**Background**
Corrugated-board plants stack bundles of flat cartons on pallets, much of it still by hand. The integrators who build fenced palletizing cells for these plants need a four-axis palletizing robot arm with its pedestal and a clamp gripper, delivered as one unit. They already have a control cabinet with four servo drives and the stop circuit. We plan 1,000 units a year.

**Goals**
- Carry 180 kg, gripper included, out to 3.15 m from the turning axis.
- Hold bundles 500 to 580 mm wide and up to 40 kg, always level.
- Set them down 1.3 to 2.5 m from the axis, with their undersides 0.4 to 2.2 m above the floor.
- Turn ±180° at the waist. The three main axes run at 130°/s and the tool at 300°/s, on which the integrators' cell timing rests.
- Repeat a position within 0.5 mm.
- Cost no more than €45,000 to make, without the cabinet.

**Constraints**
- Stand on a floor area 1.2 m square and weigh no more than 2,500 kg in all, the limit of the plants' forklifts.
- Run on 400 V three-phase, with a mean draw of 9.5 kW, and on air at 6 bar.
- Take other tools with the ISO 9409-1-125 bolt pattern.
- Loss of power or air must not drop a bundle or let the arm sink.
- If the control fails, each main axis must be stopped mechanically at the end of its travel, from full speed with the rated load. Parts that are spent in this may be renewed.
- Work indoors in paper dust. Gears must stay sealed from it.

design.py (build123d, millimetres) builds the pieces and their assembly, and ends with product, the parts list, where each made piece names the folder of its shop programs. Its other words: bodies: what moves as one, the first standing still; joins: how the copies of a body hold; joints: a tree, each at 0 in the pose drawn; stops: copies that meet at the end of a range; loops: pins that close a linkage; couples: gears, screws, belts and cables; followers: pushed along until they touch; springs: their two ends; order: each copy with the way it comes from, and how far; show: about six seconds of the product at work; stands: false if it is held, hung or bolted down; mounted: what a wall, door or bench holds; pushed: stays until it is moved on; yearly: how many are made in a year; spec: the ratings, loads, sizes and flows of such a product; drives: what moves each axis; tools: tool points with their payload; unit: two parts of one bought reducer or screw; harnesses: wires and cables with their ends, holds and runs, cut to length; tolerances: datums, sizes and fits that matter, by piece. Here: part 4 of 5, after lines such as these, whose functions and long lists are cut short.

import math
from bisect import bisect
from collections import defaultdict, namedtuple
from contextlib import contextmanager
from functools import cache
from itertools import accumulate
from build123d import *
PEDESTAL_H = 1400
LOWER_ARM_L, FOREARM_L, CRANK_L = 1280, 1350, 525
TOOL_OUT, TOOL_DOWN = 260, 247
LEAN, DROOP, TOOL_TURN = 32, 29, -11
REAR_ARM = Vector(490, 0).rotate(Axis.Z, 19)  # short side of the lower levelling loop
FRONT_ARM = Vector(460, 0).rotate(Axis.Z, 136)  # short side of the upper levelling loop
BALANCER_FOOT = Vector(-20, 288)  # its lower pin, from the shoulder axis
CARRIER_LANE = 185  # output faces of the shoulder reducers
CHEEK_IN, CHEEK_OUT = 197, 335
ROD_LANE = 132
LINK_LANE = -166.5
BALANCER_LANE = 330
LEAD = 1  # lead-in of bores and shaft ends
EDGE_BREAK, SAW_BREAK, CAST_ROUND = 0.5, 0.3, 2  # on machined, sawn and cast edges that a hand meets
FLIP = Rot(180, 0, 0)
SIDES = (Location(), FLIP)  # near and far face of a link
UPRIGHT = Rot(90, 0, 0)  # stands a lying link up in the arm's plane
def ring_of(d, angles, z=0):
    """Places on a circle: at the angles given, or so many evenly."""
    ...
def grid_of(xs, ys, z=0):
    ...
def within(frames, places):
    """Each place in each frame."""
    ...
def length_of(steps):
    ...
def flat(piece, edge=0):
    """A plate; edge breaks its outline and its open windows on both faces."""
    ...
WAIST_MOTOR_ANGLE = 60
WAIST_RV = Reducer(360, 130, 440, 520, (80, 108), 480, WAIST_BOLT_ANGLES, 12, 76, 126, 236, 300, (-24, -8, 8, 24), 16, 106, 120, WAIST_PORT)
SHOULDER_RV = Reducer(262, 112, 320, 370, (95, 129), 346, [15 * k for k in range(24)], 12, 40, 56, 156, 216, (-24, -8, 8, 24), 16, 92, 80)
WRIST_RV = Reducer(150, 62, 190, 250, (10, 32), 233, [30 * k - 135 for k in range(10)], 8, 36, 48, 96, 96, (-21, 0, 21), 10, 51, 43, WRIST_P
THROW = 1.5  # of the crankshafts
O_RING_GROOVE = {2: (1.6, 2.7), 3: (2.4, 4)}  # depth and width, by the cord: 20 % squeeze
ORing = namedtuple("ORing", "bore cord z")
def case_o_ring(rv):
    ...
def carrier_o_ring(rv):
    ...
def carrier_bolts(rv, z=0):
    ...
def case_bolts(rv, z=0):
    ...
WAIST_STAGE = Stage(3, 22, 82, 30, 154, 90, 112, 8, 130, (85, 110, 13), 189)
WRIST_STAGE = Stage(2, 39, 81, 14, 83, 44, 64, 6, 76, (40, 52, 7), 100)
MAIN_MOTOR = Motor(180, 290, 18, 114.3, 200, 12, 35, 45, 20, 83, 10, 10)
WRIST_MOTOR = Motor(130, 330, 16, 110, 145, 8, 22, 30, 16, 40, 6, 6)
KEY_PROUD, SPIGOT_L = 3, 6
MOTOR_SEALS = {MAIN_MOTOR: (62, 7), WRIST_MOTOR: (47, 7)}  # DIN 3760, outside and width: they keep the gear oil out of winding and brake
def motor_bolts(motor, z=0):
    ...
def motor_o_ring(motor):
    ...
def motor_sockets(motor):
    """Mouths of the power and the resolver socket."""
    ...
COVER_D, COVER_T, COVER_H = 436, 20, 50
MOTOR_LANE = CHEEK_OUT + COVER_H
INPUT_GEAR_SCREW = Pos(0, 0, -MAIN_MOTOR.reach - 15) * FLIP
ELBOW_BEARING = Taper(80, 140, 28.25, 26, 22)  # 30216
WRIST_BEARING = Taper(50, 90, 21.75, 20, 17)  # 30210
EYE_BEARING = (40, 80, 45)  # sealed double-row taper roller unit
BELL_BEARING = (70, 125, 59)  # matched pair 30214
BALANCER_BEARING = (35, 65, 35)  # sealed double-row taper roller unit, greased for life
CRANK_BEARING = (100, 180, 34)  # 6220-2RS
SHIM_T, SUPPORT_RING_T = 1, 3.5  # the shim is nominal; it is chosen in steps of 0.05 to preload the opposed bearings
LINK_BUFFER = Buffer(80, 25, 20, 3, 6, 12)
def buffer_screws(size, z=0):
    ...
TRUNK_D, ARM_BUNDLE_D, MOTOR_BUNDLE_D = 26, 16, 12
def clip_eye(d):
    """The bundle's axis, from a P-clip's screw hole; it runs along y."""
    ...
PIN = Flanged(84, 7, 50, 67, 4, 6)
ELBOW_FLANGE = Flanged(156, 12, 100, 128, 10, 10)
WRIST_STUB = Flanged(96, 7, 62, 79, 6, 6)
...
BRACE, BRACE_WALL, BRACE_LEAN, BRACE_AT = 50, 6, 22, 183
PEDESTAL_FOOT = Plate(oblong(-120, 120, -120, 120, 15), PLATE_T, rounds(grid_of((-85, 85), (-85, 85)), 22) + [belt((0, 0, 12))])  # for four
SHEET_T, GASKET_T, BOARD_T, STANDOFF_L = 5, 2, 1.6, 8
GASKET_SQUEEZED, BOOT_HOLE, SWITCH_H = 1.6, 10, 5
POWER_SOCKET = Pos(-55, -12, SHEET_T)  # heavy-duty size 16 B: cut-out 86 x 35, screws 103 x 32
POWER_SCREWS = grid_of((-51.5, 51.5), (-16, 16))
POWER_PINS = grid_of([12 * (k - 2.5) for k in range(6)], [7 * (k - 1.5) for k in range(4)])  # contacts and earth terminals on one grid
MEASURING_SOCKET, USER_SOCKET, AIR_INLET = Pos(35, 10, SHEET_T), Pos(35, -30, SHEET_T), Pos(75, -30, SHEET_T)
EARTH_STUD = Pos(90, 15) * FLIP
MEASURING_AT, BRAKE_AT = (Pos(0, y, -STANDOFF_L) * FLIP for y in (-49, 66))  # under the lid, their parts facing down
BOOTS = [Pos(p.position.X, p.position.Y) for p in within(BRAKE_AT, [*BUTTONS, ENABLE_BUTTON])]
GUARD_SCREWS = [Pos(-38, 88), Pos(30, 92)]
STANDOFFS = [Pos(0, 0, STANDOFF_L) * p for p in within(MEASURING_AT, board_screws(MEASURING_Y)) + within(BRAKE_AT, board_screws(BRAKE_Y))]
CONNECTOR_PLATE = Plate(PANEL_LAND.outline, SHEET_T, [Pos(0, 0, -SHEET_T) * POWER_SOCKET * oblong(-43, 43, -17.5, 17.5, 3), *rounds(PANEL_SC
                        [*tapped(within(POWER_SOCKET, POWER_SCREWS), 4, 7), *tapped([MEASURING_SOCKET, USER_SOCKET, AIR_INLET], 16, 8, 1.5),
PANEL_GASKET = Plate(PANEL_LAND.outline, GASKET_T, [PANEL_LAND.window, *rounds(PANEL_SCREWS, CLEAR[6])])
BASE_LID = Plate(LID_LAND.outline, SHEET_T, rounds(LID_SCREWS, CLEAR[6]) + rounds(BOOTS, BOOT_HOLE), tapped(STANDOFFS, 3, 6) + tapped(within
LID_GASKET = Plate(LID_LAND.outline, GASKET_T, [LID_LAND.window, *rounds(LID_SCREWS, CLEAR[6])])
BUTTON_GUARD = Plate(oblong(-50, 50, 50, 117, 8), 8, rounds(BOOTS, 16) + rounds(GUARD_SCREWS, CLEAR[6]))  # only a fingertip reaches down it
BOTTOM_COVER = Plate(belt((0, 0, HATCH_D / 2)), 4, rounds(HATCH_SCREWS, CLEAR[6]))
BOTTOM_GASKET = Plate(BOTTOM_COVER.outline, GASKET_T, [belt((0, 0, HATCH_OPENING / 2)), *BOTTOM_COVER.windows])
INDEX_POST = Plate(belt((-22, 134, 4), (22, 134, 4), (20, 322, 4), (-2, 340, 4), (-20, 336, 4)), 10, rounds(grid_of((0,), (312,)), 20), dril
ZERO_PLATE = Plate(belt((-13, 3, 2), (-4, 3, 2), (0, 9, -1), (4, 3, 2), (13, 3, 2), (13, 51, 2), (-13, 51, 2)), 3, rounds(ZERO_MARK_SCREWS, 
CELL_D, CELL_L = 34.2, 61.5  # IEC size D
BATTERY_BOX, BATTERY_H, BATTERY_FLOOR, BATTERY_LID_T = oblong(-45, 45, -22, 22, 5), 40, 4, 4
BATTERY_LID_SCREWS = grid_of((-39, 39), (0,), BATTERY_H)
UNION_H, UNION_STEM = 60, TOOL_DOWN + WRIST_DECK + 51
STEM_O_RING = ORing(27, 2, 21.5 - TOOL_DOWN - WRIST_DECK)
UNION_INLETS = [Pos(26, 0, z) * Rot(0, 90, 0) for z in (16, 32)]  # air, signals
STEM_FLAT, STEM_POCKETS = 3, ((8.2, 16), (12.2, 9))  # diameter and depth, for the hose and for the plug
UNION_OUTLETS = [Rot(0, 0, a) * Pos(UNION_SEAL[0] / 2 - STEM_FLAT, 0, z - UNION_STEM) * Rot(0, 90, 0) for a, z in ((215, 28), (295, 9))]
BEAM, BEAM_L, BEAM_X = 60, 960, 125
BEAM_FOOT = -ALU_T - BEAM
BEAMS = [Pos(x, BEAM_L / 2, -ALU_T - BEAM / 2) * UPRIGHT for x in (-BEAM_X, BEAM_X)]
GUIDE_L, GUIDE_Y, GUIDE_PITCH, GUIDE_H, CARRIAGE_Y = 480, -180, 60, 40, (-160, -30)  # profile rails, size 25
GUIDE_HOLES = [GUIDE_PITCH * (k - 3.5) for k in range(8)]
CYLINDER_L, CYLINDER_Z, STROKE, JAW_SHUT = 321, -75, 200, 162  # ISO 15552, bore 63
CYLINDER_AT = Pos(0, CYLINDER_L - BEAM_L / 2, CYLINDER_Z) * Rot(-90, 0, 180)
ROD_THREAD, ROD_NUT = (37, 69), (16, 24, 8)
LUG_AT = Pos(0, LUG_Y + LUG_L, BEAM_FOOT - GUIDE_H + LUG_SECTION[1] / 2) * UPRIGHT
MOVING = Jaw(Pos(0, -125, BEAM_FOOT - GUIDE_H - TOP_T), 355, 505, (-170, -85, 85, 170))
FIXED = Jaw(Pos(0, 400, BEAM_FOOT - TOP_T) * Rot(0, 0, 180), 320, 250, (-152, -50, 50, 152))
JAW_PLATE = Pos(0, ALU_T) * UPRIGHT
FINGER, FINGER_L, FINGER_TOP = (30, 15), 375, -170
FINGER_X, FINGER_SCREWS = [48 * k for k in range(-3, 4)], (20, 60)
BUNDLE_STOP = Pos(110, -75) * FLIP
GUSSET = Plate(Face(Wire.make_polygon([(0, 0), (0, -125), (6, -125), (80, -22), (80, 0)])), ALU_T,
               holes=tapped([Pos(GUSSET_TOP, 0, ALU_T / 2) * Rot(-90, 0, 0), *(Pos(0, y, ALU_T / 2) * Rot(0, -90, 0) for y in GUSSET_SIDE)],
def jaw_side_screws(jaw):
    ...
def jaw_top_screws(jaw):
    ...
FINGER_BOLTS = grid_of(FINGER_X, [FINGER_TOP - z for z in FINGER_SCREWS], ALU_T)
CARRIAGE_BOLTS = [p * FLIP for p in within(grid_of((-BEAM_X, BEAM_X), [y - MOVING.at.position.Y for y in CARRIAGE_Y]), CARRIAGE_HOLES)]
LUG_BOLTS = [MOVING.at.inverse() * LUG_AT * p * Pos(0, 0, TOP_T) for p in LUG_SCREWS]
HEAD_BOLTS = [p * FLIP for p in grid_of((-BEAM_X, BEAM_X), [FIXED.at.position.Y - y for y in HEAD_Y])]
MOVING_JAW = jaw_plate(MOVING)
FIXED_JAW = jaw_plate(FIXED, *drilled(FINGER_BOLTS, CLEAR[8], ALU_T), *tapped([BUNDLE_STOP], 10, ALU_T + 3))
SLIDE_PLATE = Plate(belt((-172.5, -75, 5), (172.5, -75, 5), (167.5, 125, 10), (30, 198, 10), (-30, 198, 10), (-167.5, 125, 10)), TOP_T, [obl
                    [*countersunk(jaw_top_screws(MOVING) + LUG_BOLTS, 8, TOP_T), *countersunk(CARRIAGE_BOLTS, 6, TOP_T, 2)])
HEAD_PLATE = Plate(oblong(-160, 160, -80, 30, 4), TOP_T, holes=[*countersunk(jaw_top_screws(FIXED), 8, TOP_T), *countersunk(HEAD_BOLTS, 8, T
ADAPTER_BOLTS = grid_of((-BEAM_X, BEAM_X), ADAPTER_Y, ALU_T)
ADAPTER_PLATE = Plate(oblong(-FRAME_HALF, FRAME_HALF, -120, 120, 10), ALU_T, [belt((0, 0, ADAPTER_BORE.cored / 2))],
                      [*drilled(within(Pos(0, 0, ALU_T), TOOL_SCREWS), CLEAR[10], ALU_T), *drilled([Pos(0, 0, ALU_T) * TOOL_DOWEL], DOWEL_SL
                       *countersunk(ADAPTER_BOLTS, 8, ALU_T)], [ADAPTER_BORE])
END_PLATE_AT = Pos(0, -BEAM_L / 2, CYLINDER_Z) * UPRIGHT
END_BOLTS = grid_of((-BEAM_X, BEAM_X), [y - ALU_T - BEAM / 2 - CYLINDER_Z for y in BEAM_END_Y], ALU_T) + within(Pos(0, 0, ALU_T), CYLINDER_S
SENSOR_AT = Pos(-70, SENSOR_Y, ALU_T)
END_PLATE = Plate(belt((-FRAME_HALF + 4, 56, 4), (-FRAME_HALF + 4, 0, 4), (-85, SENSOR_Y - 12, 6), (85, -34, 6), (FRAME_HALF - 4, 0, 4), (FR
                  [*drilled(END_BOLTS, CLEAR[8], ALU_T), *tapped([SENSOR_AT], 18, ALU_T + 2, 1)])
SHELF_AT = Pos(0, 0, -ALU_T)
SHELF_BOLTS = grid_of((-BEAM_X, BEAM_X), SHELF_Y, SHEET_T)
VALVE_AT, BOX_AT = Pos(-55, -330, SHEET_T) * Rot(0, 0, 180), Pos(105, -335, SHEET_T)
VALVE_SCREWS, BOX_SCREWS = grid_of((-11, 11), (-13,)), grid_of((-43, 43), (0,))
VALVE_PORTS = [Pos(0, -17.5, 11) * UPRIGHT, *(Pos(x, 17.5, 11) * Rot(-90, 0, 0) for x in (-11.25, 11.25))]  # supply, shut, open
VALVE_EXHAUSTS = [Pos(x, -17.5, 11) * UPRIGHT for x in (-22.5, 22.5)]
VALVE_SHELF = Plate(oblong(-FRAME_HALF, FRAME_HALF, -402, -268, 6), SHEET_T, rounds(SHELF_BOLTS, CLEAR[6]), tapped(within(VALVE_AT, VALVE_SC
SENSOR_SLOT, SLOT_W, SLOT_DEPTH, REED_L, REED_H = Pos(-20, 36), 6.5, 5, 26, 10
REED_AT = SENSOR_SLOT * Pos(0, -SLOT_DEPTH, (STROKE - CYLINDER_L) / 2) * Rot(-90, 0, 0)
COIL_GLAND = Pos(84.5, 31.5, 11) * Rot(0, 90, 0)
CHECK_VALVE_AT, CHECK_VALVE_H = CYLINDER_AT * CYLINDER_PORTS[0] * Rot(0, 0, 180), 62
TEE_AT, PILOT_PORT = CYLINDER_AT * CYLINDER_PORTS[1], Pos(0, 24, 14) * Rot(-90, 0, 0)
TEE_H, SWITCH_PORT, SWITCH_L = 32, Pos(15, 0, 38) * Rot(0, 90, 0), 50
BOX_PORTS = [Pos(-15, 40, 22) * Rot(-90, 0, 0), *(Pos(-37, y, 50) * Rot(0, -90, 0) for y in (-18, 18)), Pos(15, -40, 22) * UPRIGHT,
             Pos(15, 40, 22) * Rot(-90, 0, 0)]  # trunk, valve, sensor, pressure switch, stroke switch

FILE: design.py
def make_pedestal_foot():
    return flat(PEDESTAL_FOOT)


def make_connector_plate():
    return flat(CONNECTOR_PLATE)


def make_panel_gasket():
    return flat(PANEL_GASKET)


def make_base_lid():
    return flat(BASE_LID)


def make_lid_gasket():
    return flat(LID_GASKET)


def make_button_guard():
    return flat(BUTTON_GUARD)


def make_bottom_cover():
    return flat(BOTTOM_COVER)


def make_bottom_gasket():
    return flat(BOTTOM_GASKET)


def make_index_post():
    return flat(INDEX_POST)


def make_gusset():
    return flat(GUSSET)


def make_moving_jaw():
    return flat(MOVING_JAW, EDGE_BREAK)


def make_fixed_jaw():
    return flat(FIXED_JAW, EDGE_BREAK)


def make_slide_plate():
    return flat(SLIDE_PLATE, EDGE_BREAK)


def make_head_plate():
    return flat(HEAD_PLATE, EDGE_BREAK)


def make_adapter_plate():
    return flat(ADAPTER_PLATE, EDGE_BREAK)


def make_end_plate():
    return flat(END_PLATE, EDGE_BREAK)


def make_valve_shelf():
    return flat(VALVE_SHELF, EDGE_BREAK)


# ================================================================ where the links stand
BASE = Pos(0, 0, PEDESTAL_H)
A2 = BASE * SHOULDER
ELBOW = A2 * Pos(Vector(0, LOWER_ARM_L).rotate(Axis.Z, LEAN))
ARM, CRANK, FOREARM = A2 * Rot(0, 0, 90 + LEAN), A2 * Rot(0, 0, DROOP), ELBOW * Rot(0, 0, DROOP)
WRIST = Pos((FOREARM * Pos(-FOREARM_L, 0)).position)
TOOL = WRIST * Pos(-TOOL_OUT, 0, -TOOL_DOWN) * Rot(0, 0, TOOL_TURN)
ROD = CRANK * Pos(CRANK_L, 0, ROD_LANE) * Rot(0, 0, 90 + LEAN - DROOP)
REAR = A2 * Pos(REAR_ARM) * Pos(0, 0, LINK_LANE) * Rot(0, 0, 90 + LEAN)
FRONT = ELBOW * Pos(FRONT_ARM) * Rot(0, 0, DROOP) * Pos(-FOREARM_L, 0, LINK_LANE)
BALANCER = A2 * Pos(BALANCER_FOOT) * Pos(0, 0, BALANCER_LANE) * Rot(0, 0, math.degrees(math.atan2(ELBOW_FROM_FOOT.Y, ELBOW_FROM_FOOT.X)))
BALANCER_EYES = [BALANCER, BALANCER * Pos(ELBOW_FROM_FOOT.length, 0) * Rot(0, 0, 180)]
BALANCER_AXIS = BALANCER * Rot(0, 90, 0)
UNION_STEM_AT = WRIST * UNION_AT * Rot(0, 0, TOOL_TURN)
PLATE = BASE * PANEL * Pos(0, 0, GASKET_SQUEEZED)
COVER = BASE * LID * Pos(0, 0, GASKET_SQUEEZED)
MOTORS = [BASE * WAIST_MOTOR_AT, *(BASE * cheek * Pos(0, 0, MOTOR_LANE) for cheek in CHEEKS[::-1]), WRIST * WRIST_MOTOR_AT]  # A1 to A4

# ================================================================ the order of assembly, which also places every copy
PLACES, BODIES, JOINS, STEPS = defaultdict(list), defaultdict(list, base=[]), [], [[]]


def point(place, *xyz):
    return [round(v, 4) for v in (place * Pos(*xyz) if xyz else place).position]


def heading(place, x=0, y=0, z=1):
    return [round(v, 6) for v in ((place * Pos(x, y, z)).position - place.position).normalized()]


def raised(places, z):
    return [p * Pos(0, 0, z) for p in places] if isinstance(places, list) else places * Pos(0, 0, z)


def lay(name, body, places):
    """Places copies of a piece on a body, and gives their names."""
    names = []
    for place in places if isinstance(places, list) else [places]:
        PLACES[name].append(place)
        names.append(f"{name}-{len(PLACES[name])}")
    BODIES[body] += names
    return names


def put(names, way=None, travel=0):
    STEPS[-1].append({"put": names, **({"from": way, "travel": travel} if way else {})})
    return names


def fit(name, body, places, travel=60, press=None):
    """Lays copies and puts them in along their own z; a negative travel brings them from below."""
    first = places[0] if isinstance(places, list) else places
    names = put(lay(name, body, places), heading(first, z=travel) if travel else None, abs(travel))
    JOINS.extend([copy, press, "press"] for copy in names if press)
    return names[0]


# Thread lock goes on these, which clamp too short a length to stay tight by their stretch, and also on all countersunk screws,
# the screws in the motors' shafts, the set screws, the bundle stop and the balancer's threads.
LOCKED = [(6, 12), (10, 20), (20, 45)]


def screws(m, length, body, places, travel=0):
    return fit(f"Screw M{m}x{length}" + " with thread lock" * ((m, length) in LOCKED), body, places, travel or length + 5)


def sunk_screws(m, length, body, places):
    return fit(f"Countersunk screw M{m}x{length}", body, places, length + 5)


def fit_o_ring(ring, body, at, travel=20):
    fit(f"O-ring {ring.bore}x{ring.cord}", body, raised(at, ring.z), travel)


def stretch_o_ring(ring, body, at):
    """It is stretched over its shaft and rolled into the groove, not opened"""
    STEPS[-1].append({"put": lay(f"O-ring {ring.bore}x{ring.cord}", body, raised(at, ring.z)), "in_place": "opened"})


@contextmanager
def bench(name, way, travel):
    """What is put inside is built aside, and then goes in as one."""
    STEPS.append([])
    yield
    steps = STEPS.pop()
    STEPS[-1].append({"group": name, "steps": steps})
    put(["@" + name], way, travel)


def fit_reducer(kind, rv, case, case_at, carrier, carrier_at, *input_shaft):
    """The parts of one bought reducer, and its two O-rings."""
    put([*lay(f"{kind} reducer case", case, case_at), *lay(f"{kind} reducer main bearing", case, [raised(case_at, 8), raised(case_at, 0.7 * rv.length)]),
         *lay(f"{kind} reducer carrier", carrier, carrier_at), *lay(f"{kind} reducer disc", carrier, [carrier_at * Pos(THROW, 0, 0.3 * rv.length), carrier_at * Pos(-THROW, 0, 0.5 * rv.length)]),
         *lay(f"{kind} reducer crankshaft", carrier, [carrier_at * Pos(p.position) for p in ring_of(rv.cranks, 3)]), *input_shaft])
    stretch_o_ring(case_o_ring(rv), case, case_at)
    fit_o_ring(carrier_o_ring(rv), carrier, carrier_at, -20)


def fit_motor(kind, motor, body, rotor, at, turn=0):
    shield = 0.58 * motor.length + 1
    put([*(name for part in ("housing", "stator", "brake", "resolver", "cover") for name in lay(f"{kind} motor {part}", body, at)),
         *lay(f"{kind} motor bearing", body, [raised(at, 6), raised(at, shield)]), *lay(f"{kind} motor rotor", rotor, at * Rot(0, 0, turn)),
         *lay(f"{kind} motor seal", body, raised(at, MOTOR_SEALS[motor][1] - SPIGOT_L) * FLIP)])
    fit_o_ring(motor_o_ring(motor), body, at, -motor.reach - 10)


def fit_geared_motor(axis, kind, motor, stage, body, rotor, at, bearing, washer):
    """A motor with its pinion; bearing is the direction in which it stands from the gear."""
    turn = bearing + 180 + 180 / stage.pinion
    end = at * Rot(0, 0, turn) * Pos(0, 0, -motor.reach - 1)
    with bench(f"{axis.lower()} motor", [0, 0, 1], motor.reach + 40):
        fit_motor(kind, motor, body, rotor, at, turn)
        fit(f"{axis} pinion", rotor, end, -motor.reach)
        fit(f"{axis} pinion washer", rotor, end * FLIP)
        sunk_screws(motor.end_m, 3 * motor.end_m + 2 * (motor is WRIST_MOTOR), rotor, raised(end * FLIP, washer))


def fit_flanged(name, pin, piece, body, seat, screw, shim=None):
    """A flanged pin, pushed in until its flange lies on the seat, and its screws; it brings its shim along."""
    under = length_of(piece.outer[:piece.outer.index((pin.flange, pin.t))])
    if shim:
        with bench(f"{name.lower()} {len(PLACES[name]) + 1}", heading(seat), under + 20):
            copy = fit(name, body, raised(seat, -under), 0)
            fit(shim, body, raised(seat, -SHIM_T), -under - 10)
    else:
        copy = fit(name, body, raised(seat, -under), under + 20)
    sunk_screws(pin.m, screw, body, within(seat, flange_screws(pin, pin.t)))
    return copy


def fit_bearing(kind, housing, body, shaft_body, at, travel):
    outer, inner = put(lay(f"{kind} bearing outer ring", body, at) + lay(f"{kind} bearing inner ring", shaft_body, at), heading(at), travel)
    JOINS.append([outer, housing, "press"])
    return inner


def fit_floating_bearing(kind, body, shaft, shaft_body, at, travel):
    """It is pressed on its shaft by the inner ring; the housing slides over the outer one later."""
    _, inner = put(lay(f"{kind} bearing outer ring", body, at) + lay(f"{kind} bearing inner ring", shaft_body, at), heading(at), travel)
    JOINS.append([inner, shaft, "press"])


def fit_hub(kind, bearing, lanes, housing, body, shaft_body, centre):
    """Opposed taper roller bearings and their seals."""
    rings = []
    for side in SIDES:
        rings.append(fit_bearing(kind, housing, body, shaft_body, centre * side * Pos(0, 0, lanes[1] - bearing.width), 60))
        fit(f"{kind} seal", body, centre * side * Pos(0, 0, lanes[2] - LEAD) * FLIP, -30, housing)
    return rings


def fit_bar(name, bar, at, body, pin_bodies, way, travel):
    with bench(name.lower(), way, travel):
        copy = fit(name, body, at, 0)
        rings = [fit_bearing("Eye", copy, body, pin_body, at * eye * Pos(0, 0, -EYE_BEARING[2] / 2), 90) for eye, pin_body in zip(bar_eyes(bar), pin_bodies)]
        for groove in bar_grooves(bar):
            JOINS.append([fit("Eye circlip", body, at * groove.place, 40), copy, "snap"])
    return rings


def fit_eye_pin(name, piece, body, seat, ring, sleeve=False):
    JOINS.append([ring, fit_flanged(name, PIN, piece, body, seat, 16), "press"])
    nut_seat = raised(seat, -length_of(piece.outer[2:4]) - 0.5) * FLIP
    if sleeve:
        fit("Rod sleeve", body, raised(nut_seat, -ROD_SLEEVE_L), 55)
    fit("Lock nut KM8", body, nut_seat, 26)


def cap_eyes(bar, at, body, copy):
    for eye in bar_eyes(bar):
        fit("Eye cap", body, at * eye * Pos(0, 0, bar.mouth - 10), 14, copy)


def fit_buffer(name, size, body, at):
    fit(name, body, at, 20)
    screws(size.m, size.screw, body, within(at, buffer_screws(size, size.plate)), size.height + size.screw)


def fit_clip(d, body, at, travel=30):
    copy = fit(f"P-clip {d}", body, at, travel)
    screws(6, 12, body, raised(at, 2), travel)
    return {"by": copy, "at": point(at * clip_eye(d)), "along": heading(at, 0, 1, 0)}


HOLDS = {}


def build_pedestal():
    corners = [Rot(0, 0, 90 * k) * Pos(LEG_AT, LEG_AT) for k in range(4)]
    top = fit("Pedestal top", "base", raised(BASE, -TOP_UNDER), 0)
    legs = put(lay("Pedestal leg", "base", raised(corners, PLATE_T)), [0, 0, -1], 50)
    JOINS.extend([leg, top, "weld"] for leg in legs)
    for k, corner in enumerate(corners):
        rails = put(lay("Pedestal rail", "base", [corner * Pos(0, -LEG / 2, z) * UPRIGHT for z in RAIL_LEVELS]), heading(corner, 1, 0, 0), 120)
        JOINS.extend([*([rail, leg, "weld"] for rail in rails for leg in (legs[k], legs[k - 1])), [rails[-1], top, "weld"]])
        bay = corner * Pos(0, -LEG_AT, sum(RAIL_LEVELS[:2]) / 2)
        braces = put(lay("Pedestal brace", "base", [bay * Rot(0, 0, turn) * Pos(-BRACE_AT, 0) * Rot(0, BRACE_LEAN, 0) for turn in (90, -90)]), heading(corner, 1, 0, 0), 120)
        JOINS.extend([brace, rail, "weld"] for brace in braces for rail in rails[:2])
    JOINS.extend([foot, leg, "weld"] for foot, leg in zip(put(lay("Pedestal foot", "base", corners), [0, 0, -1], 50), legs))


def build_waist():
    for name, place in zip(("Round locating pin", "Flattened locating pin"), GUIDE_PINS):
        fit(name, "base", BASE * place, 30, "Pedestal top-1")
    with bench("base", [0, 0, 1], 100):
        fit("Base", "base", BASE, 0)
        HOLDS["base"] = fit_clip(TRUNK_D, "base", BASE * BASE_CLIP)
        fit("Earth stud", "base", within(BASE, [BASE_EARTH, SCREEN_EARTH]))
        fit("Waist drain plug", "base", BASE * BASE_DRAIN, 20)
        fit("Sleeve bush", "base", raised(BASE, BOX_TOP), -30, fit("Cable sleeve", "base", raised(BASE, BOX_TOP), 60, "Base-1"))
    above, below = within(raised(BASE, BOLT_SEAT), BASE_BOLTS), within(raised(BASE * FLIP, TOP_UNDER), BASE_BOLTS)
    fit("Washer M20", "base", above)
    screws(20, 150, "base", raised(above, 3))
    fit("Washer M20", "base", below)
    fit("Nut M20", "base", raised(below, 3))
    fit("Stop pin", "base", BASE * STOP_PIN_AT, 60, "Base-1")
    fit("Index post", "base", BASE * POST)
    screws(6, 20, "base", within(raised(BASE * POST, INDEX_POST.t), POST_SCREWS))
    fit("Stop bar", "stop bar", BASE * BAR_HOME * Pos(0, 0, BAR_PIVOT) * Rot(180 + BAR_LEAN, 0, 0) * Pos(0, 0, BAR_TAIL - BAR_L), -140)
    fit("Stop bar dowel", "base", raised(BASE * BAR_AXLE, BAR_BOSS_IN), 170, "Base-1")
    fit("Dowel set screw", "base", raised(BASE * BAR_AXLE, BAR_RIB_OUT), 45)
    fit("Battery box", "base", BASE * BATTERY_AT)
    screws(6, 14, "base", within(raised(BASE * BATTERY_AT, BATTERY_FLOOR), BATTERY_SCREWS))
    output = raised(BASE, BASE_H)
    meshed = output * Rot(0, 0, WAIST_MOTOR_ANGLE)
    with bench("waist reducer", [0, 0, 1], 260):
        fit_reducer("Waist", WAIST_RV, "turret", output, "base", output, *lay("Waist reducer input", "waist gear", meshed))
    screws(16, 130, "base", within(output, carrier_bolts(WAIST_RV, WAIST_RV.grip)))
    fit("Waist gear", "waist gear", raised(meshed, WAIST_STAGE.seat), 100)
    sunk_screws(8, 45, "waist gear", within(meshed, ring_of(WAIST_STAGE.circle, 6, WAIST_STAGE.seat + WAIST_STAGE.width)))
    fit_floating_bearing("Waist gear", "turret", "Waist reducer input-1", "waist gear", raised(output, WAIST_STAGE.bearing_z), 60)
    fit("Turret", "turret", BASE, 200)
    screws(12, 120, "turret", within(BASE, case_bolts(WAIST_RV, RING_FOOT + TURRET_GRIP)))
    fit("Sleeve seal", "turret", raised(BASE, DECK_TOP - 8) * FLIP, -30, "Turret-1")
    for name, places in (("Oil plug", RIM_BOSSES), ("Blanking plug", CHEEK_BOSSES), ("Gauge socket plug", [GAUGE_SOCKET])):
        for place in places:
            fit(name, "turret", BASE * place, 20)
    for name, cup, seats in (("Crank buffer", CRANK_BUFFER, CRANK_BUFFERS), ("Shoulder buffer", SHOULDER_BUFFER, SHOULDER_BUFFERS)):
        for seat in within(BASE, seats):
            fit(name, "turret", seat, 20)
            screws(cup.m, cup.screw, "turret", raised(seat, CUP_FLOOR), CUP_L + cup.screw)
    for body, mark in zip(("turret", "base"), within(BASE, ZERO_MARKS)):
        fit("Zero plate", body, mark)
        screws(4, 8, body, within(raised(mark, ZERO_PLATE.t), ZERO_MARK_SCREWS))
    foot, gland = raised(BASE, DECK_TOP + TRUNK_FOOT.t), raised(BASE, TRUNK_TOP)
    with bench("trunk tube", [0, 0, 1], 60):
        JOINS.append([fit("Trunk foot", "turret", raised(BASE, DECK_TOP), 0), fit("Trunk tube", "turret", foot), "weld"])
        JOINS.extend([bar, "Trunk foot-1", "weld"] for bar in put(lay("Tie bar", "turret", within(BASE, TIE_BARS)), [0, 0, 1], 20))
    screws(6, 16, "turret", within(foot, TRUNK_SCREWS))
    HOLDS["turret"] = {"by": fit("Trunk gland", "turret", gland), "at": point(gland, 0, 0, 6), "along": [0, 0, 1]}
    for side, deck, cheek in zip(("near", "far"), DECK_CLIPS, CHEEK_CLIPS):
        HOLDS[f"{side} deck"], HOLDS[f"{side} cheek"] = (fit_clip(MOTOR_BUNDLE_D, "turret", BASE * at) for at in (deck, cheek))
    fit_geared_motor("Waist", "Main", MAIN_MOTOR, WAIST_STAGE, "turret", "waist rotor", MOTORS[0], WAIST_MOTOR_ANGLE, 8)
    screws(12, 35, "turret", within(MOTORS[0], motor_bolts(MAIN_MOTOR, MAIN_MOTOR.flange)))


def build_shoulder():
    with bench("lower arm", heading(ARM, 1, 0, 0), 600):
        fit("Lower arm", "lower arm", ARM, 0)
        HOLDS["arm foot"], HOLDS["arm head"] = (fit_clip(ARM_BUNDLE_D, "lower arm", ARM * at, 200) for at in ARM_CLIPS)
        rings = fit_hub("Elbow", ELBOW_BEARING, ELBOW_LANES, "Lower arm-1", "lower arm", "forearm", FOREARM)
        fit("Grease plug", "lower arm", ARM * ELBOW_PLUG, 20)
        for place in LINK_BUFFERS:
            fit_buffer("Link buffer", LINK_BUFFER, "lower arm", ARM * place)
        with bench("crank", heading(CRANK), 60):
            fit("Crank", "crank", CRANK, 0)
            journal = fit("Crank journal", "crank", raised(CRANK, ARM_FACE - CRANK_BEARING[2]), -70, "Crank-1")
            fit_floating_bearing("Crank", "lower arm", journal, "crank", raised(ARM, ARM_FACE) * FLIP, 40)
    for body, rotor, link, cheek, motor in (("lower arm", "shoulder rotor", ARM * FLIP, BASE * CHEEKS[1], MOTORS[1]), ("crank", "crank rotor", CRANK, BASE * CHEEKS[0], MOTORS[2])):
        case, carrier, cover = raised(cheek, CARRIER_LANE), raised(link, CARRIER_LANE), raised(cheek, CHEEK_OUT)
        with bench(rotor.replace("rotor", "reducer"), heading(cheek), 200):
            fit_reducer("Shoulder", SHOULDER_RV, "turret", case, body, carrier)
        screws(12, 50, "turret", within(case, case_bolts(SHOULDER_RV, SHOULDER_RV.flange_z[1])))
        screws(16, 120, body, within(carrier, carrier_bolts(SHOULDER_RV, SHOULDER_RV.grip)))
        fit_o_ring(ORing(GEAR_BORE, 3, -O_RING_GROOVE[3][0] / 2), "turret", cover)
        fit("Gear cover", "turret", cover)
        screws(10, 35, "turret", within(raised(cover, COVER_T), COVER_SCREWS))
        for name, port in zip(("Oil plug", "Drain plug"), COVER_PLUGS):
            fit(name, "turret", cover * port, 20)
        with bench(rotor.replace("rotor", "motor"), heading(motor), 130):
            fit_motor("Main", MAIN_MOTOR, "turret", rotor, motor)
            fit("Shoulder reducer input", rotor, motor, -MAIN_MOTOR.reach)
            screws(10, 35, rotor, motor * INPUT_GEAR_SCREW)
        screws(12, 35, "turret", within(motor, motor_bolts(MAIN_MOTOR, MAIN_MOTOR.flange)))
    return rings

def build_linkage(elbow_rings):
    with bench("forearm", heading(FOREARM, 0, 1, 0), 300):
        fit("Forearm", "forearm", FOREARM, 0)
        HOLDS["elbow"], HOLDS["forearm"], HOLDS["nose"] = (fit_clip(ARM_BUNDLE_D, "forearm", FOREARM * at, 130) for at in FOREARM_CLIPS)
        fit_hub("Wrist", WRIST_BEARING, WRIST_LANES, "Forearm-1", "forearm", "wrist", WRIST * UPRIGHT)
    JOINS.append([elbow_rings[0], fit_flanged("Elbow shaft", ELBOW_FLANGE, ELBOW_SHAFT, "forearm", raised(FOREARM, ELBOW_LANES[4]), 30), "press"])
    fit("Elbow sleeve", "forearm", raised(FOREARM * FLIP, ELBOW_LANES[1]), 170)
    fit("Elbow shim", "forearm", raised(FOREARM * FLIP, ELBOW_SHIM_LANE), 90)
    fit("Support ring", "forearm", raised(FOREARM * FLIP, ELBOW_SHIM_LANE + SHIM_T), 90)
    rings = fit_bar("Drive rod", DRIVE_ROD, ROD, "drive rod", ("crank", "forearm"), heading(CRANK, 1, 0, 0), 160)
    for body, link, ring in zip(("crank", "forearm"), (CRANK, FOREARM), rings):
        fit_eye_pin("Rod pin", ROD_PIN, body, link * ROD_PIN_AT, ring, sleeve=True)
    with bench("bell crank", heading(ELBOW * FLIP), 120):
        fit("Bell crank", "bell crank", ELBOW, 0)
        fit_bearing("Bell", "Bell crank-1", "bell crank", "forearm", raised(ELBOW * FLIP, BELL_BEARING_LANE), 110)
        JOINS.append([fit("Bell circlip", "bell crank", ELBOW * BELL_GROOVE.place, 50), "Bell crank-1", "snap"])
    fit("Lock nut KM14", "forearm", raised(ELBOW * FLIP, BELL_BEARING_LANE + BELL_BEARING[2]))
    fit("Bell cap", "bell crank", raised(ELBOW * FLIP, -BELL_HUB[0] - 12), 20, "Bell crank-1")
    rings = fit_bar("Rear link", REAR_LINK, REAR, "rear link", ("turret", "bell crank"), heading(REAR, 0, -1, 0), 200)
    fit_eye_pin("Frame pin", FRAME_PIN, "turret", BASE * FRAME_PIN_AT, rings[0])
    fit_eye_pin("Link pin", LINK_PIN, "bell crank", ELBOW * BELL_PINS[0], rings[1])
    cap_eyes(REAR_LINK, REAR, "rear link", "Rear link-1")


def build_wrist():
    output, carrier = WRIST * WRIST_OUTPUT, raised(TOOL, TOOL_FLANGE_T)
    meshed = output * Rot(0, 0, 180)
    with bench("wrist", heading(FOREARM, -1, 0, 0), 200):
        fit("Wrist housing", "wrist", WRIST, 0)
        with bench("wrist reducer", [0, 0, -1], 100):
            fit_reducer("Wrist", WRIST_RV, "wrist", output, "tool", carrier, *lay("Wrist reducer input", "tool gear", meshed))
            with bench("tool flange", [0, 0, -1], 20):  # the dowel is pressed in while the bare flange lies on the anvil
                fit("Dowel", "tool", raised(TOOL * TOOL_DOWEL, -10), -30, fit("Tool flange", "tool", TOOL, 0))
            screws(10, 65, "tool", within(carrier, carrier_bolts(WRIST_RV, WRIST_RV.grip)))
            fit("Wrist gear", "tool gear", raised(meshed, WRIST_STAGE.seat))
            sunk_screws(6, 20, "tool gear", within(meshed, ring_of(WRIST_STAGE.circle, 6, WRIST_STAGE.seat + WRIST_STAGE.width)))
            fit_floating_bearing("Wrist gear", "wrist", "Wrist reducer input-1", "tool gear", raised(output, WRIST_STAGE.bearing_z), 20)
        screws(8, 35, "wrist", [output * p * FLIP for p in case_bolts(WRIST_RV, WRIST_RV.flange_z[0])])
        fit("Union seal", "wrist", raised(WRIST * UNION_AT, -1) * FLIP, -20, "Wrist housing-1")
        with bench("rotary union", [0, 0, 1], UNION_STEM + 20):
            put(lay("Rotary union housing", "wrist", WRIST * UNION_AT) + lay("Rotary union stem", "tool", UNION_STEM_AT))
            stretch_o_ring(STEM_O_RING, "tool", UNION_STEM_AT)
        screws(6, 14, "wrist", within(raised(WRIST * UNION_AT, 6), UNION_SCREWS))
        fit("Stem set screw", "tool", raised(TOOL * STEM_SCREW, (UNION_SEAL[0] - TOOL_FLANGE_D) / 2 + 12), 70)
        fit("Wrist drain plug", "tool", TOOL * WRIST_DRAIN, 20)
        fit("Oil plug", "wrist", within(WRIST, WRIST_PLUGS), 20)
        fit_geared_motor("Wrist", "Wrist", WRIST_MOTOR, WRIST_STAGE, "wrist", "tool rotor", MOTORS[3], 180, 5)
        screws(8, 25, "wrist", within(MOTORS[3], motor_bolts(WRIST_MOTOR, WRIST_MOTOR.flange)))
        HOLDS["wrist"], HOLDS["wrist side"] = fit_clip(ARM_BUNDLE_D, "wrist", WRIST * WRIST_CLIP), fit_clip(MOTOR_BUNDLE_D, "wrist", WRIST * NOSE_CLIP)
    for ear in within(WRIST, WRIST_EARS):
        fit_flanged("Wrist shaft", WRIST_STUB, WRIST_SHAFT, "wrist", raised(ear, SHIM_T), 20, "Wrist shim")
        fit("Grease plug", "wrist", raised(ear, WRIST_RECESS), 20)
    rings = fit_bar("Front link", FRONT_LINK, FRONT, "front link", ("wrist", "bell crank"), heading(FRONT, 0, 1, 0), 200)
    fit_eye_pin("Tower pin", TOWER_PIN, "wrist", WRIST * TOWER_PIN_AT, rings[0])
    fit_eye_pin("Link pin", LINK_PIN, "bell crank", ELBOW * BELL_PINS[1], rings[1])
    cap_eyes(FRONT_LINK, FRONT, "front link", "Front link-1")


def build_balancer():
    along = lambda z: raised(BALANCER_AXIS, z)
    lower, upper = raised(BALANCER_EYES, -BALANCER_EYE_T / 2)
    fit("Balancer pin", "turret", raised(BASE * BALANCER_PIN_AT, -BALANCER_PIN.outer[0][1]), 100, "Turret-1")
    with bench("balancer", heading(BALANCER), 100):
        gland = fit("Balancer gland", "balancer can", along(GLAND_AT), 0)
        fit("Rod bush", "balancer can", along(GLAND_AT + 12), 40, gland)
        fit("Rod wiper", "balancer can", along(GLAND_AT), -20, gland)
        fit("Balancer tube", "balancer can", along(TUBE_AT))
        for name, spring in SPRINGS.items():
            fit(name, "balancer can", along(SPRING_AT + spring.step), CAN_L)
        with bench("piston", heading(BALANCER_AXIS), 900):  # under a press, until the head is on
            fit("Piston rod", "balancer rod", along(EYE_NECK), 0)
            fit("Balancer piston", "balancer rod", along(PISTON_AT - PISTON_SPIGOT))
            screws(20, 45, "balancer rod", along(EYE_NECK + PISTON_ROD_L + BALANCER_PISTON.inner[1][1]))
            STEPS[-1].append({"put": lay("Guide band", "balancer rod", along(PISTON_AT + OUTER_STEP + PISTON_LAND)), "in_place": "opened"})
        fit("Eye stud", "balancer rod", along(EYE_NECK + 36), -40)
        eye, = put(lay("Balancer eye", "balancer rod", lower), heading(BALANCER_AXIS, z=-1), 40)
        fit_bearing("Balancer", eye, "balancer rod", "turret", raised(lower, EYE_LIP), 50)
        with bench("balancer head", heading(BALANCER_AXIS), 40):
            fit("Balancer head", "balancer can", along(HEAD_AT), 0)
            eye, = put(lay("Balancer eye", "balancer can", upper), heading(BALANCER_AXIS), 40)
            screws(20, 45, "balancer can", along(HEAD_AT + BALANCER_HEAD.inner[0][1]) * FLIP)
            fit_bearing("Balancer", eye, "balancer can", "forearm", raised(upper, EYE_LIP), 50)
            fit("Grease plug", "balancer can", along(HEAD_AT) * CAN_PLUG, 20)
    for eye, body in zip(raised(BALANCER_EYES, BALANCER_BEARING[2] / 2), ("turret", "forearm")):
        fit("Pin washer", body, eye)
        sunk_screws(10, 30, body, raised(eye, length_of(PIN_WASHER_STEPS)))
    fit("Breather", "balancer can", within(along(HEAD_AT), CAN_VENTS), 15)


def build_jaw(jaw, name, top, body):
    at = TOOL * jaw.at
    fit(name, body, at * JAW_PLATE, 0)
    put(lay("Gusset", body, [at * Pos(x + ALU_T / 2, 0) * Rot(0, 0, -90) * UPRIGHT for x in jaw.gussets]), heading(at, 0, -1, 0), 30)
    sunk_screws(8, 30, body, within(at * JAW_PLATE, jaw_side_screws(jaw)))
    fit(top, body, at)
    sunk_screws(8, 35, body, within(at, jaw_top_screws(jaw)))
    return at


def build_gripper():
    guides = [TOOL * Pos(x, GUIDE_Y, BEAM_FOOT) * Rot(0, 180, 0) for x in (-BEAM_X, BEAM_X)]
    with bench("gripper frame", [0, 0, -1], 80):
        fit("Adapter plate", "tool", raised(TOOL, -ALU_T), 0)
        fit("Centring ring", "tool", raised(TOOL, -ALU_T), 30, "Adapter plate-1")
        put(lay("Gripper beam", "tool", within(TOOL, BEAMS)), [0, 0, -1], 30)
        sunk_screws(8, 30, "tool", within(raised(TOOL, -ALU_T), ADAPTER_BOLTS))
        for guide in guides:
            put(lay("Guide rail", "tool", guide), [0, 0, -1], 30)
            screws(6, 25, "tool", within(guide, grid_of((0,), GUIDE_HOLES, 13)))
            put(lay("Guide carriage", "jaw", within(guide, grid_of((0,), [y - GUIDE_Y for y in CARRIAGE_Y]))), heading(guide, 0, 1, 0), 280)
        shelf = TOOL * SHELF_AT
        fit("Valve shelf", "tool", shelf)
        screws(6, 16, "tool", within(shelf, SHELF_BOLTS))
        fit("Solenoid valve", "tool", shelf * VALVE_AT)
        screws(4, 30, "tool", within(raised(shelf * VALVE_AT, 22), VALVE_SCREWS))
        for port in VALVE_PORTS:
            fit("Valve fitting", "tool", shelf * VALVE_AT * port, 15)
        fit("Exhaust throttle", "tool", within(shelf * VALVE_AT, VALVE_EXHAUSTS), 15)
        fit("Junction box", "tool", shelf * BOX_AT)
        screws(4, 8, "tool", within(raised(shelf * BOX_AT, 4), BOX_SCREWS))
    screws(10, 25, "tool", within(raised(TOOL * FLIP, ALU_T), TOOL_SCREWS))
    cylinder = TOOL * CYLINDER_AT
    with bench("clamp cylinder", [0, 0, -1], 130):
        put(lay("Air cylinder body", "tool", cylinder) + lay("Air cylinder rod", "jaw", raised(cylinder, JAW_SHUT)))
        fit("Check valve", "tool", TOOL * CHECK_VALVE_AT, 15)
        fit("Pressure switch", "tool", TOOL * CHECK_VALVE_AT * SWITCH_PORT, 15)
        fit("Cylinder tee", "tool", TOOL * TEE_AT, 15)
        JOINS.append([fit("Stroke switch", "tool", cylinder * REED_AT, 15), "Air cylinder body-1", "clamp"])
        fit("Rod nut", "jaw", raised(cylinder, JAW_SHUT + ROD_THREAD[0]), 40)
        fit("Rod lug", "jaw", TOOL * LUG_AT, -40)
        fit("End plate", "tool", TOOL * END_PLATE_AT)
        screws(8, 30, "tool", within(TOOL * END_PLATE_AT, END_BOLTS[4:]))
    screws(8, 30, "tool", within(TOOL * END_PLATE_AT, END_BOLTS[:4]))
    fit("Jaw sensor", "tool", TOOL * END_PLATE_AT * SENSOR_AT)
    with bench("moving jaw", [0, 0, -1], 50):
        at = build_jaw(MOVING, "Moving jaw", "Slide plate", "jaw")
    sunk_screws(6, 25, "jaw", raised(within(at, CARRIAGE_BOLTS), -2))
    sunk_screws(8, 35, "jaw", within(at, LUG_BOLTS))
    with bench("fixed jaw", [0, 0, -1], 50):
        at = build_jaw(FIXED, "Fixed jaw", "Head plate", "tool")
        put(lay("Finger", "tool", [at * Pos(x, ALU_T + FINGER[1] / 2, FINGER_TOP) * FLIP for x in FINGER_X]), heading(at, 0, 1, 0), 30)
        screws(8, 30, "tool", within(at * JAW_PLATE, FINGER_BOLTS))
        fit("Bundle stop", "tool", at * JAW_PLATE * BUNDLE_STOP, 20)
    sunk_screws(8, 35, "tool", within(at, HEAD_BOLTS))


def close_base():
    fit("Panel gasket", "base", BASE * PANEL)
    with bench("connector plate", heading(PLATE), 60):
        fit("Connector plate", "base", PLATE, 0)
        fit("Power socket", "base", PLATE * POWER_SOCKET)
        screws(4, 8, "base", within(raised(PLATE * POWER_SOCKET, 4), POWER_SCREWS))
        fit("Measuring socket", "base", PLATE * MEASURING_SOCKET)
        fit("User socket", "base", PLATE * USER_SOCKET)
        fit("Air inlet", "base", PLATE * AIR_INLET)
        fit("Earth stud", "base", PLATE * EARTH_STUD)
    screws(6, 16, "base", within(raised(PLATE, SHEET_T), PANEL_SCREWS))
    fit("Lid gasket", "base", BASE * LID)
    with bench("lid", [0, 0, 1], 60):
        fit("Base lid", "base", COVER, 0)
        JOINS.extend([boot, "Base lid-1", "snap"] for boot in put(lay("Button boot", "base", within(COVER, BOOTS)), [0, 0, 1], 10))
        fit("Button guard", "base", raised(COVER, SHEET_T))
        screws(6, 14, "base", within(raised(COVER, SHEET_T + BUTTON_GUARD.t), GUARD_SCREWS))
        fit("Standoff", "base", within(COVER, STANDOFFS), 10)
        fit("Measuring board", "base", COVER * MEASURING_AT)
        fit("Brake board", "base", COVER * BRAKE_AT)
        screws(3, 6, "base", raised(within(COVER, STANDOFFS), STANDOFF_L + BOARD_T))
    screws(6, 16, "base", within(raised(COVER, SHEET_T), LID_SCREWS))
    battery = BASE * BATTERY_AT
    put(lay("Backup cell", "base", battery * Pos(-CELL_L / 2, 0, BATTERY_FLOOR + CELL_D / 2) * Rot(0, 90, 0)), heading(battery), 50)
    fit("Battery lid", "base", battery)
    screws(4, 8, "base", within(raised(battery, BATTERY_LID_T), BATTERY_LID_SCREWS))
    cover = raised(BASE * HATCH, GASKET_SQUEEZED)
    fit("Bottom gasket", "base", BASE * HATCH, 140)
    fit("Bottom cover", "base", cover, 140)
    screws(6, 16, "base", within(raised(cover, BOTTOM_COVER.t), HATCH_SCREWS))


build_pedestal()
build_waist()
build_linkage(build_shoulder())
build_wrist()
build_balancer()
build_gripper()
close_base()

# ================================================================ wiring
# The controller stands in its own cabinet, with the drives, fuses, contactors and stop button; its cables plug into the base.
#   400 V from its four drives: power socket 1-16 -> single fine-stranded PTFE cores, 200 C, which bear the waist's twist:
#     4 mm2 to motors A1 (16 A, 40 A peak), A2 and A3 (17 A, 42 A peak), 1.5 mm2 to A4 (7 A, 21 A peak)
#   earth: a core to each motor; the power socket's frame (21, 22) -> a stud on the connector plate and one in the base
#   24 V 4 A, fused 5 A: power socket 17-20 -> brake board (the controller's relay line, or two buttons together) -> 2x0.5 to each brake
#   24 V 0.2 A, fused 1 A, and RS-485: measuring socket -> measuring board (3.3 V) -> four twisted pairs to each resolver and winding thermistor
#   their screens: drain wire on pin 9 of both plugs -> the measuring board's screen rail -> a wire to an earth stud of its own in the base
#   3 V 0.7 mA while that supply is off: lithium cell in the battery box -> its lead -> measuring board
#   24 V 0.3 A, fused 2 A: user socket -> 5x0.25 -> slip ring of the rotary union -> junction box -> valve coil, jaw sensor, and
#     pressure switch and stroke switch in series
#   air, 6 bar: inlet -> hose 8 -> rotary union -> valve -> check valve -> clamp cylinder; the valve at rest clamps and the check valve
#     holds, so that neither a power cut nor a loss of air drops the bundle
MOTOR_AMPS, BRAKE_AMPS = (16, 17, 17, 7), (1.1, 1.1, 1.1, 0.7)
MOTOR_PINS, BRAKE_PINS = (1, 2, 6, 3), ("4", "5")  # M23 power insert 5 + PE: U, V, W, the leading earth contact; brake plus and minus
THERMISTORS = ("PTC1", "PTC2", "PTC3", "PTC4", "GND")  # the four lie in series, between these nets
HOSE = {"kind": "PU hose 8x5.5", "d": 8}
USER_CORES = [["TOOL_24V", "1", "1", "brown", 0.1], ["RELEASE", "2", "2", "white", 0.15], ["TOOL_0V", "3", "3", "blue", 0.25], ["JAW_OPEN", "4", "4", "black", 0.02], ["GRIPPED", "5", "5", "grey", 0.02]]


def resolver_nets(k):
    """Pair by pair, then the screen."""
    return [f"EXC{(k + 1) // 2}", "GND", f"SIN{k}_P", f"SIN{k}_N", f"COS{k}_P", f"COS{k}_N", *THERMISTORS[k - 1:k + 1], "PE"]


def end(on, by, place, **more):
    return {"on": on, "by": by, "at": point(place), "out": heading(place), "row": heading(place, 1, 0, 0), **more}


def breakout(frame, at, along):
    return {"at": point(frame, *at), "along": heading(frame, *along)}


def run(first, last, frame=None, *points, cover=None):
    via = [first, CUT_LENGTHS.get(f"{first} > {last}", 0), *(point(frame, *p) for p in points), last]
    return {"via": via, "cover": cover} if cover else via


CUT_LENGTHS = {"supply > base": 365, "user > base": 395, "air > base": 405, "base > turret": 1225,
               **{f"brake {k} > base": 360 + 12 * k for k in range(1, 5)}, **{f"reader {k} > base": 285 + 10 * k for k in range(1, 5)},
               "supply > brakes": 275, "supply > earth": 180, "supply > base earth": 320, "bus socket > bus": 195, "screen earth > screen rail": 105, "battery > cell plug": 290,
               "turret > near tie": 325, "near tie > motor 1": 350, "near tie > resolver 1": 360, "near tie > near deck": 235, "near deck > near cheek": 225,
               "near cheek > motor 3": 495, "near cheek > resolver 3": 520,
               "turret > far tie": 325, "far tie > far deck": 245, "far deck > far cheek": 245, "far cheek > motor 2": 470, "far cheek > resolver 2": 495,
               "turret > arm tie": 305, "arm tie > arm foot": 865, "arm foot > arm head": 670, "arm head > elbow": 740, "elbow > forearm": 400, "forearm > nose": 575, "nose > wrist": 500,
               "wrist > union air": 102, "wrist > union": 65, "wrist > wrist side": 195, "wrist side > wrist top": 490, "wrist top > motor 4": 265, "wrist top > resolver 4": 255,
               "start > gripper air": 330, "start > clamp hose": 235, "start > release hose": 360, "start > pilot hose": 245, "start > gripper cable": 250,
               "start > valve lead": 255, "start > sensor lead": 590, "start > switch lead": 95, "start > stroke lead": 210}

def arm_harness():
    socket, union = PLATE * POWER_SOCKET * Pos(0, 0, -12) * FLIP, WRIST * UNION_AT
    ends = {"supply": end("Power socket-1", "spring", socket, pins={str(k): point(socket * pin) for k, pin in enumerate(POWER_PINS[:22], 1)}),
            "earth": {**end("Earth stud-3", "ring M6", raised(PLATE * EARTH_STUD, 6)), "out": [0, -1, 0], "row": [-1, 0, 0]},
            "base earth": {**end("Earth stud-1", "ring M6", raised(BASE * BASE_EARTH, 6)), "out": [1, 0, 0], "row": [0, 0, -1]},
            "bus socket": end("Measuring socket-1", "solder", raised(PLATE * MEASURING_SOCKET * FLIP, 10), pitch=2.5), "bus": {"board": "Measuring board-1", "ref": "J1"},
            "user": end("User socket-1", "solder", raised(PLATE * USER_SOCKET * FLIP, 10), pitch=2.5), "brakes": {"board": "Brake board-1", "ref": "J1"},
            "air": end("Air inlet-1", "fitting", raised(PLATE * AIR_INLET * FLIP, 20)),
            "union air": end("Rotary union housing-1", "fitting", union * UNION_INLETS[0]), "union": end("Rotary union housing-1", "M12 5", union * UNION_INLETS[1])}
    cables = [{"kind": "5x0.25 robot cable", "from": "user", "to": "union", "cores": USER_CORES}, {**HOSE, "from": "air", "to": "union air"}]
    wires = [*([net, f"supply.{16 + n}", f"brakes.{n}", f"0.75 mm2 {colour}", amps] for n, (net, colour, amps) in enumerate((("+24V", "red", 4), ("LIFT", "orange", 4), ("GND", "blue", 2), ("GND", "blue", 2)), 1)),
             *([net, f"bus socket.{n}", f"bus.{n}", f"AWG24 {colour}", 0.2] for n, (net, colour) in enumerate((("+24V", "red"), ("GND", "blue"), ("BUS_A", "green"), ("BUS_B", "yellow")), 1)),
             ["PE", "supply.21", "earth.1", "4 mm2 green-yellow"], ["PE", "supply.22", "base earth.1", "4 mm2 green-yellow"]]
    runs = [run("supply", "base", cover="ties"), run("user", "base"), run("air", "base"), run("supply", "brakes", BASE, (400, 30, 100), cover="ties"),
            run("supply", "earth", BASE, (425, 20, 90)), run("supply", "base earth", BASE, (395, 10, 80), (370, 90, 125)), run("bus socket", "bus", cover="twisted"),
            run("base", "turret", BASE, (0, -190, 55), (-140, -130, 50), (-100, -10, 50), (0, 0, 135), (0, 0, 400), (0, 0, 600)),
            run("turret", "near tie", BASE, (-20, -38, 778), (-34, -64, 700), cover="sleeve"), run("near tie", "near deck", BASE, (-14, -75, 505), (0, -140, 478), cover="sleeve"),
            run("near deck", "near cheek", BASE, (-20, -315, 475), cover="sleeve"),
            run("turret", "far tie", BASE, (-28, 32, 778), (-48, 54, 700), cover="sleeve"), run("far tie", "far deck", BASE, (-36, 60, 505), (-38, 140, 478), cover="sleeve"),
            run("far deck", "far cheek", BASE, (-42, 330, 475), cover="sleeve"),
            run("turret", "arm tie", BASE, (-44, -16, 780), (-74, -26, 700), cover="sleeve"),
            run("arm tie", "arm foot", A2, (170, -300, 10), (60, -190, 0), (0, -10, -12), cover="sleeve"), run("arm foot", "arm head", cover="sleeve"),
            run("arm head", "elbow", FOREARM, (45, -110, 0), (88, 10, 0), (95, 130, 0), (10, 205, 8), cover="sleeve"), run("elbow", "forearm", cover="sleeve"), run("forearm", "nose", cover="sleeve"),
            run("nose", "wrist", WRIST, (10, 0, 0), cover="sleeve"), run("wrist", "union air"), run("wrist", "union"),
            run("wrist", "wrist side", WRIST, (-225, -42, -88), cover="sleeve"), run("wrist side", "wrist top", WRIST, (-440, -78, -88), (-505, -65, -20), cover="sleeve")]
    branches = [("near tie", BASE, (30, -68, 505), (72, -20, 570)), ("far cheek", BASE, (-260, 470, 490), (-298, 625, 570)), ("near cheek", BASE, (-260, -470, 490), (-298, -625, 570)), ("wrist top", WRIST, (-430, -10, 350))]
    for k, (at, (hold, *way), amps, brake_amps) in enumerate(zip(MOTORS, branches, MOTOR_AMPS, BRAKE_AMPS), 1):
        motor, cover = (MAIN_MOTOR, f"Main motor cover-{k}") if k < 4 else (WRIST_MOTOR, "Wrist motor cover-1")
        angled = {"exit": heading(BASE, -1, 0, -6)} if k == 1 else {}
        for name, plug, mouth in zip(("motor", "resolver"), ("M23 6", "M12 12"), motor_sockets(motor)):
            ends[f"{name} {k}"] = end(cover, plug, at * mouth, **angled)
            runs.append(run(hold, f"{name} {k}", *way, cover="sleeve" if name == "motor" else None))
        for name, board in (("brake", "Brake board-1"), ("reader", "Measuring board-1")):
            ends[f"{name} {k}"] = {"board": board, "ref": f"J{k + 1}", "keyed": "by the axis number on a sleeve"}
            runs.append(run(f"{name} {k}", "base"))
        phases = zip((f"U{k}", f"V{k}", f"W{k}", "PE"), ("brown", "black", "grey", "green-yellow"), (amps, amps, amps, 0), MOTOR_PINS)
        windings = zip(resolver_nets(k), ("white", "brown", "green", "yellow", "grey", "pink", "blue", "red", "green-yellow"))
        wires += [[net, f"supply.{4 * k - 4 + n}", f"motor {k}.{pin}", f"{4 if k < 4 else 1.5} mm2 PTFE flex 600 V {colour}", a] for n, (net, colour, a, pin) in enumerate(phases, 1)]
        cables += [{"kind": "2x0.5 robot cable", "from": f"brake {k}", "to": f"motor {k}", "cores": [[f"BRAKE{k}", "1", BRAKE_PINS[0], "red", brake_amps], ["GND", "2", BRAKE_PINS[1], "blue", brake_amps]]},
                   {"kind": "9x0.14 screened robot cable, four twisted pairs and drain wire", "from": f"reader {k}", "to": f"resolver {k}",
                    "cores": [[net, str(n), str(n), colour, 0.02] for n, (net, colour) in enumerate(windings, 1)]}]
    ties = {f"{name} tie": {"tie": f"Tie bar-{k}", **breakout(BASE * bar, (0, -(TIE_BAR_D + d) / 2, z), (0, 0, 1))}
            for k, (name, bar, d, z) in enumerate(zip(("near", "far", "arm"), TIE_BARS, (19, 14, 18), (97, 97, 127)), 1)}
    # the clips and the gland are screwed on loosely, and closed round the harness once it is drawn in
    return {"name": "Arm", "after": "@balancer", "ends": ends, "holds": {**HOLDS, **ties, "wrist top": breakout(WRIST, (-472, -35, 210), (1, 1, 10))}, "runs": runs, "wires": wires, "cables": cables}


def screen_bond():
    stud = {**end("Earth stud-2", "ring M6", raised(BASE * SCREEN_EARTH, 6)), "out": [1, 0, 0], "row": [0, 0, -1]}
    return {"name": "Screen bond", "after": "@balancer", "ends": {"screen rail": {"board": "Measuring board-1", "ref": "J7"}, "screen earth": stud}, "holds": {},
            "runs": [run("screen earth", "screen rail", BASE, (318, -16, 130))], "wires": [["PE", "screen earth.1", "screen rail.1", "0.75 mm2 green-yellow"]]}


def battery_lead():
    ends = {"battery": end("Battery box-1", "lead", BASE * BATTERY_AT * FLIP), "cell plug": {"board": "Measuring board-1", "ref": "J8"}}
    return {"name": "Battery lead", "after": "@balancer", "ends": ends, "holds": {}, "runs": [run("battery", "cell plug", BASE, (385, 90, 140), (405, 0, 135))],
            "cables": [{"kind": "2x0.25 cable", "from": "battery", "to": "cell plug", "cores": [["CELL", "1", "1", "red", 0.05], ["GND", "2", "2", "black", 0.05]]}]}


def gripper_harnesses():
    valve, box, check, tee = TOOL * SHELF_AT * VALVE_AT, TOOL * SHELF_AT * BOX_AT, TOOL * CHECK_VALVE_AT, TOOL * TEE_AT
    supply, shut, release = (end(f"Valve fitting-{k}", "fitting", raised(valve * port, 20)) for k, port in enumerate(VALVE_PORTS, 1))
    trunk, coil, sensor, switch, reed = (end("Junction box-1", f"M12 {poles}", box * port, keyed="by its label") for port, poles in zip(BOX_PORTS, (5, 4, 4, 4, 4)))
    air, signals = (end("Rotary union stem-1", by, raised(UNION_STEM_AT * port, -depth)) for by, port, (_, depth) in zip(("fitting", "M12 5"), UNION_OUTLETS, STEM_POCKETS))
    three_cores = lambda signal: {"kind": "3x0.34 cable", "cores": [USER_CORES[0], USER_CORES[2], [signal, "4", "4", "black", 0.02]]}
    lines = [("Gripper air", air, supply, HOSE, (-58, -100, -34)), ("Clamp hose", shut, end("Check valve-1", "fitting", raised(check, CHECK_VALVE_H)), HOSE, (-50, -420, 12), (-62, -470, 50), (-25, -475, 72)),
             ("Release hose", release, end("Cylinder tee-1", "fitting", raised(tee, TEE_H)), HOSE, (-72, -405, 35), (-45, -365, 74), (0, -225, 40)),
             ("Pilot hose", end("Cylinder tee-1", "fitting", tee * PILOT_PORT), end("Check valve-1", "fitting", check * PILOT_PORT), HOSE, (20, -320, -25)),
             ("Gripper cable", signals, trunk, {"kind": "5x0.25 cable", "cores": USER_CORES}, (52, -105, -34), (80, -200, 2)),
             ("Valve lead", end("Solenoid valve-1", "lead", valve * COIL_GLAND), coil, {"kind": "2x0.34 cable", "cores": [["RELEASE", "1", "4", "black", 0.13], ["TOOL_0V", "2", "3", "blue", 0.13]]}, (-168, -355, 24), (-120, -350, 45)),
             ("Sensor lead", end("Jaw sensor-1", "lead", raised(TOOL * END_PLATE_AT * SENSOR_AT, 20)), sensor, three_cores("JAW_OPEN"), (-100, -570, -135), (-165, -570, -75), (-130, -490, 5), (-105, -390, 58), (-40, -320, 45)),
             ("Switch lead", end("Pressure switch-1", "lead", raised(check * SWITCH_PORT, SWITCH_L)), switch, three_cores("PRESSED"), (108, -455, 6)),
             ("Stroke lead", end("Stroke switch-1", "lead", TOOL * CYLINDER_AT * REED_AT * Pos(0, -8, REED_H)), reed,
              {"kind": "2x0.14 cable", "cores": [["PRESSED", "1", "1", "brown", 0.02], ["GRIPPED", "2", "2", "white", 0.02]]}, (35, -200, 15), (85, -185, 30), (118, -215, 16))]
    return [{"name": name, **({"after": "@gripper frame"} if first in (air, signals) else {}), "ends": {"start": first, name.lower(): last}, "holds": {},
             "runs": [run("start", name.lower(), TOOL, *way)], "cables": [{**cable, "from": "start", "to": name.lower()}]}
            for name, first, last, cable, *way in lines]


HARNESSES = [arm_harness(), screen_bond(), battery_lead(), *gripper_harnesses()]

# ================================================================ parts list
WHITE, GREY = "#e4e2da paint", "#b4b9b8 paint"
IRON, SHAFT_STEEL, GEAR_STEEL, MILD, ALU = "ductile iron", "alloy steel 42CrMo4", "case-hardening steel 16MnCr5", "mild steel S235", "aluminium 6061-T6"
